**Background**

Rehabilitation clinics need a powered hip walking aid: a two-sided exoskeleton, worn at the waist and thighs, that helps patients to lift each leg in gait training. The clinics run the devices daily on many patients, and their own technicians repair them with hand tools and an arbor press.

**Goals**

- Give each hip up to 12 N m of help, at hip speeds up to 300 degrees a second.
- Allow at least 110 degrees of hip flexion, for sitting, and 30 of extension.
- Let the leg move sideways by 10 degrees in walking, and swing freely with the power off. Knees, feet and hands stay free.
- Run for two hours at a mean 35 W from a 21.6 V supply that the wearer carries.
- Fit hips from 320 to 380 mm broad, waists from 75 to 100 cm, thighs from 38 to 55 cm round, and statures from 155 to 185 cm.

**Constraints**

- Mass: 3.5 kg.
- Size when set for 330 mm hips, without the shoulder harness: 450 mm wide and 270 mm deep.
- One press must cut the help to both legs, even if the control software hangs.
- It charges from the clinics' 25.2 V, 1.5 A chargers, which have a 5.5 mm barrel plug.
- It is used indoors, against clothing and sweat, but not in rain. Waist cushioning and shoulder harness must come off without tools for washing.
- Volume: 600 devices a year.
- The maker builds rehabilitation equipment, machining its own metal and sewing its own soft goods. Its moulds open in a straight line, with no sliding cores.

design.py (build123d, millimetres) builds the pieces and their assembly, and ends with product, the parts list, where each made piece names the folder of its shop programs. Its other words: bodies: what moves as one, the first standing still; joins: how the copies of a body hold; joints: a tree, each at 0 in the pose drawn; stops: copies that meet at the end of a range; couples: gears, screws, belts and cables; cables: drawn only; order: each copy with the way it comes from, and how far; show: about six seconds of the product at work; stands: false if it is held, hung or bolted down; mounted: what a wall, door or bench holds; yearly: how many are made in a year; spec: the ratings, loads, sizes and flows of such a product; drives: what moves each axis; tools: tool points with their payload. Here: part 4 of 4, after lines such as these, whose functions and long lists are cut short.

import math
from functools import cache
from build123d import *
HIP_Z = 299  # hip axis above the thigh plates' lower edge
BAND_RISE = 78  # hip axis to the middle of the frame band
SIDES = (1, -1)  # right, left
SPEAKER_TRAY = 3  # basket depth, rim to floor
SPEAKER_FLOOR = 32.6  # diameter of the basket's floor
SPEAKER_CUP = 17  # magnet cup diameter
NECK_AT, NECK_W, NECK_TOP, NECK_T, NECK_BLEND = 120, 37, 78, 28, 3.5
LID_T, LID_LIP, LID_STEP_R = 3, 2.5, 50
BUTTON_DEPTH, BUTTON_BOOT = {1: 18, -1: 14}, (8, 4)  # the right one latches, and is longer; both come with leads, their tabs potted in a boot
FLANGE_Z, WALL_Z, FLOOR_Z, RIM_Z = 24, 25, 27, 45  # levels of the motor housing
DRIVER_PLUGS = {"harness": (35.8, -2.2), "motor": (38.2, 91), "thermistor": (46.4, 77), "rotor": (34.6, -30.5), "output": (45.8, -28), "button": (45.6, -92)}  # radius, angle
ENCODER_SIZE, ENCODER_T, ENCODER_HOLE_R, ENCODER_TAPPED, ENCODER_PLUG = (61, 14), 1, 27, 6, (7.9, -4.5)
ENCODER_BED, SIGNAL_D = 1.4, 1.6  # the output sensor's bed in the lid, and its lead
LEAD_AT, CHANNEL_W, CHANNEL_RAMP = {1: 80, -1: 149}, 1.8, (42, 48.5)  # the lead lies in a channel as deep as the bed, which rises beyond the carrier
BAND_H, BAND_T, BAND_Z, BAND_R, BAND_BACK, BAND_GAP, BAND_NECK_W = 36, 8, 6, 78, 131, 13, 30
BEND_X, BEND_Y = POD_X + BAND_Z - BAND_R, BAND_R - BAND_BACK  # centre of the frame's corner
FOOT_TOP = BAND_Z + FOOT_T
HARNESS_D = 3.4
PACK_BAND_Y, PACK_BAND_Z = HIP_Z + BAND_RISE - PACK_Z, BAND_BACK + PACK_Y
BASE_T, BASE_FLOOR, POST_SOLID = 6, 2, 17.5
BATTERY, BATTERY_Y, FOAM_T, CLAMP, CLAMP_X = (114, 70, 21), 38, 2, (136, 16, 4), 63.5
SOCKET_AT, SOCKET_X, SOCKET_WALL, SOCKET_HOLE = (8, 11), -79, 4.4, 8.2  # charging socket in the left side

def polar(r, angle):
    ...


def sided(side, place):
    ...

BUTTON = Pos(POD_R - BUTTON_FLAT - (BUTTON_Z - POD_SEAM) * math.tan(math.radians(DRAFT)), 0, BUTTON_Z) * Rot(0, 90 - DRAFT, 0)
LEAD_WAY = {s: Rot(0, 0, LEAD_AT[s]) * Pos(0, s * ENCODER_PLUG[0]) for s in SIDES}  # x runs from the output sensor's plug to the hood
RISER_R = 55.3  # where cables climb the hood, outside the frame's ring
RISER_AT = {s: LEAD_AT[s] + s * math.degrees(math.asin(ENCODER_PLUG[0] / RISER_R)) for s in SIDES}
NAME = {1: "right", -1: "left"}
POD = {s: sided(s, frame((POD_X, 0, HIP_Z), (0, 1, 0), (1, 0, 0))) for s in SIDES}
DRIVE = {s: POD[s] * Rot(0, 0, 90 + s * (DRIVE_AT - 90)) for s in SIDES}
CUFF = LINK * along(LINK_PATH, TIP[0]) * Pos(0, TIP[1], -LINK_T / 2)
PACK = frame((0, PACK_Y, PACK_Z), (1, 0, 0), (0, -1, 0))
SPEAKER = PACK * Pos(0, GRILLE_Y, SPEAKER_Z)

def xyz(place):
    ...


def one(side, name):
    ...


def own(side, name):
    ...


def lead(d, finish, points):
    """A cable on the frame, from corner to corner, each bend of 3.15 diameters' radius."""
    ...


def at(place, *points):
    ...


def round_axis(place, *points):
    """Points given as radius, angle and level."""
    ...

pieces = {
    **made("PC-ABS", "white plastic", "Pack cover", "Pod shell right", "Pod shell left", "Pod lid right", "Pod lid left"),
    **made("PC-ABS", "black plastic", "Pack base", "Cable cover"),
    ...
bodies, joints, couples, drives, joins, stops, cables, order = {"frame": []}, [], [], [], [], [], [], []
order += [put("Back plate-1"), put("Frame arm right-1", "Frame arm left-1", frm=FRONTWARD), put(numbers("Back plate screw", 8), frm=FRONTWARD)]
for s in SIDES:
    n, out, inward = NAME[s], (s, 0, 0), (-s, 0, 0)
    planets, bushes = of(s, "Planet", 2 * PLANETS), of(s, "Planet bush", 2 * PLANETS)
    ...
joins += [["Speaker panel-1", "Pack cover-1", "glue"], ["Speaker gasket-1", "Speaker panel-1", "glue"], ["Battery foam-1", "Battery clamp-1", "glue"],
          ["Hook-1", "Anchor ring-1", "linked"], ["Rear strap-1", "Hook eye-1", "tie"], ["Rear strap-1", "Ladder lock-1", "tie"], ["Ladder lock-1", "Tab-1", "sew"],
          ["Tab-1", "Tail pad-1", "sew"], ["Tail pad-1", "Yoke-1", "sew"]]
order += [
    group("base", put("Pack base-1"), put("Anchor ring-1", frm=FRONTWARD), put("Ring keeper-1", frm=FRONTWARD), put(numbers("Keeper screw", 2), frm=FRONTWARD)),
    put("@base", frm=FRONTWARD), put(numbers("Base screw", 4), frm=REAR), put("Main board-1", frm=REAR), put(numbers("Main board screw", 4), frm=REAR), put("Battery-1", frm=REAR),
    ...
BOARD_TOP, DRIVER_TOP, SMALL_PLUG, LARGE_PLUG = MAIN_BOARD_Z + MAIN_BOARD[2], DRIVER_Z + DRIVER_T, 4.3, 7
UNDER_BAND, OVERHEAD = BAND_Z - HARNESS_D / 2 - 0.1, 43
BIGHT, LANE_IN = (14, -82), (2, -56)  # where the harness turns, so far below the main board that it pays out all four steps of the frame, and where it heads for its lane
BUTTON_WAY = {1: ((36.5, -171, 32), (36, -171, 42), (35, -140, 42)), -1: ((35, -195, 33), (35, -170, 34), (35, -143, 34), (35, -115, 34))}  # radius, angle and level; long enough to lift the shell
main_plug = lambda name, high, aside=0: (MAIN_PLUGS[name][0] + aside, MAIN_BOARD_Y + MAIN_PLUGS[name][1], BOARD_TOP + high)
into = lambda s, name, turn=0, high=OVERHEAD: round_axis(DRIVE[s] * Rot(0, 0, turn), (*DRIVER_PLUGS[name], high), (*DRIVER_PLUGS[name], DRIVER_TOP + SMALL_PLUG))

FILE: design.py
for s in SIDES:
    flip = lambda points: [Vector(s * p.X, p.Y, p.Z) for p in points]
    plug, gap, bend = main_plug("right", LARGE_PLUG + HARNESS_D / 2), PACK_BAND_Z - BAND_Z + UNDER_BAND, BAND_R - BAND_Z + UNDER_BAND
    corner = [Vector(BEND_X + x, BEND_Y + y, HIP_Z + BAND_RISE) for x, y in (polar(bend, a) for a in range(-85, 0, 10))]
    cables.append(lead(HARNESS_D, "black rubber", flip(
        at(PACK, plug, (*BIGHT, plug[2]), (*BIGHT, gap), (*LANE_IN, gap), (LANE_IN[0], PACK_BAND_Y, gap)) + corner
        + round_axis(POD[1], (BAND_RISE / math.sin(math.radians(NECK_AT)), NECK_AT, UNDER_BAND), (RISER_R + 2, NECK_AT, UNDER_BAND), (RISER_R - 1, NECK_AT + 4, OVERHEAD)))
        + round_axis(DRIVE[s], (*DRIVER_PLUGS["harness"], DRIVER_TOP + LARGE_PLUG + HARNESS_D / 2))))
    cables.append(lead(2.5, "black rubber", at(DRIVE[s], (-23.4, 0, 42), (-36, 0, 41.5), (-36, 17, 41), (-24.5, 31.5, 40), (-15, 35.8, 36), (-6, 37.2, 36))))  # motor
    cables.append(lead(1.2, "white plastic", at(DRIVE[s], (-23.2, 3, OVERHEAD), (-31, 3, OVERHEAD), (-31, 16, OVERHEAD), (-14, 33, OVERHEAD + 1)) + into(s, "thermistor")))
    over_rim = RIM_Z + SIGNAL_D / 2 + 0.4
    cables.append(lead(SIGNAL_D, "grey plastic", at(DRIVE[s], *[(x, -ENCODER_PLUG[0], z) for x, z in ((6.3, RIM_Z - 1.2), (9.5, RIM_Z - 1.2), (15, over_rim))]) + into(s, "rotor", high=over_rim)))
    riser, sunk, low = RISER_AT[s], ENCODER_BED + SIGNAL_D / 2, LID_T + SIGNAL_D / 2 + 0.1
    in_lid = at(POD[1] * LEAD_WAY[s], *[(x, 0, z) for x, z in ((6.3, sunk + ENCODER_T), (8, sunk + ENCODER_T), (12, sunk), (CHANNEL_RAMP[0], sunk), (CHANNEL_RAMP[1], low))])
    in_hood = round_axis(POD[1], (RISER_R, riser, low), (RISER_R, riser, FOOT_TOP + 3), (RISER_R, riser + s * 11, FLANGE_Z - 2), (RISER_R - 1.7, riser, FLOOR_Z + 3), (RISER_R - 6, riser, OVERHEAD))
    cables.append(lead(SIGNAL_D, "grey plastic", flip(in_lid + in_hood) + into(s, "output")))
    boot = sided(s, POD[1] * BUTTON) * Pos(0, 0, -BUTTON_DEPTH[s] - BUTTON_BOOT[1])
    for k, finish in zip(SIDES, ("red plastic", "blue plastic")):  # switch and lamp
        way_round = [(r + 0.8 * k, angle, z - 0.8 * k) for r, angle, z in BUTTON_WAY[s]]
        cables.append(lead(1.2, finish, at(boot, (0.8 * k * s, 0, 0), (0.8 * k * s, 0, -3.9 if s > 0 else -5)) + round_axis(DRIVE[s], *way_round, (39 + k, -106, OVERHEAD)) + into(s, "button", -1.3 * k)))
BATTERY_TOP = BATTERY[2] + BASE_FLOOR - BASE_T
for s, finish in zip(SIDES, ("black plastic", "red plastic")):  # battery
    x, y, z = main_plug("battery", 2.9, -2)
    cables.append(lead(3, finish, at(PACK, (2.5 * s - 10, 26, BATTERY_TOP + 1.5), (2.5 * s - 10, 8, z), (2.5 * s - 10, y + 2.5 * s, z), (x, y + 2.5 * s, z))))
plug = main_plug("thermistor", SMALL_PLUG + 0.6)
cables.append(lead(1.2, "white plastic", at(PACK, (plug[0], 26, BATTERY_TOP + 0.6), (plug[0], 6, plug[2]), plug)))
cables.append(lead(2, "red plastic", at(PACK, (SOCKET_X + 12.9, *SOCKET_AT), (SOCKET_X + 19.7, *SOCKET_AT), *[(x, y, BOARD_TOP + LARGE_PLUG + 1) for x, y in ((SOCKET_X + 19.7, -1), (-24, -1), (-24, -18))], main_plug("charger", LARGE_PLUG + 1))))
for s, finish in zip(SIDES, ("red plastic", "black plastic")):
    tag, plug = at(SPEAKER, *[(s * SPEAKER_CUP * 0.1, -(SPEAKER_FLOOR + SPEAKER_CUP) / 4, -SPEAKER_TRAY - z) for z in (1.3, 5.4 - s * 0.6)]), main_plug("speaker", 6.5, s)
    cables.append(lead(1, finish, tag + at(PACK * Pos(0, 0.6 * s), (14 - s, -44, plug[2] - 3 + 0.6 * s), (14 - s, *plug[1:]), plug)))  # a loop, to open the cover by

product = {
    "name": "Hip walking-assist exoskeleton",
    "yearly": 600,
    "pieces": pieces,
    "bodies": bodies,
    "joins": joins,
    "joints": joints,
    "stops": stops,
    "couples": couples,
    "drives": drives,
    "tools": [{"on": one(s, "Thigh plate"), "at": xyz(sided(s, CUFF)), "payload_kg": 0} for s in SIDES],  # it helps to lift the thighs, and carries no payload
    "cables": cables,
    "order": order,
    "stands": False,
    "mounted": [own(s, "Waist pad") for s in SIDES],
    "show": [{"move": {"right hip": 35, "left hip": -20}, "seconds": 0.7}, {"move": {"right hip": -20, "left hip": 35}, "seconds": 1}, {"move": {"right hip": 35, "left hip": -20}, "seconds": 1},
             {"move": {"right hip": 0, "left hip": 0, "right swing": 16, "left swing": 16}, "seconds": 0.9}, {"move": {"right hip": 90, "left hip": 90, "right swing": -5, "left swing": -5}, "seconds": 1.4},
             {"move": {"right hip": 0, "left hip": 0, "right swing": 0, "left swing": 0}, "seconds": 1.2}],
    "spec": {"grams": 3500, "size": [450, 270, None], "volts": 21.6, "watts": 35, "run_hours": 2, "loads": [{"joint": f"{NAME[s]} hip", "newton_metres": 12} for s in SIDES]},
}
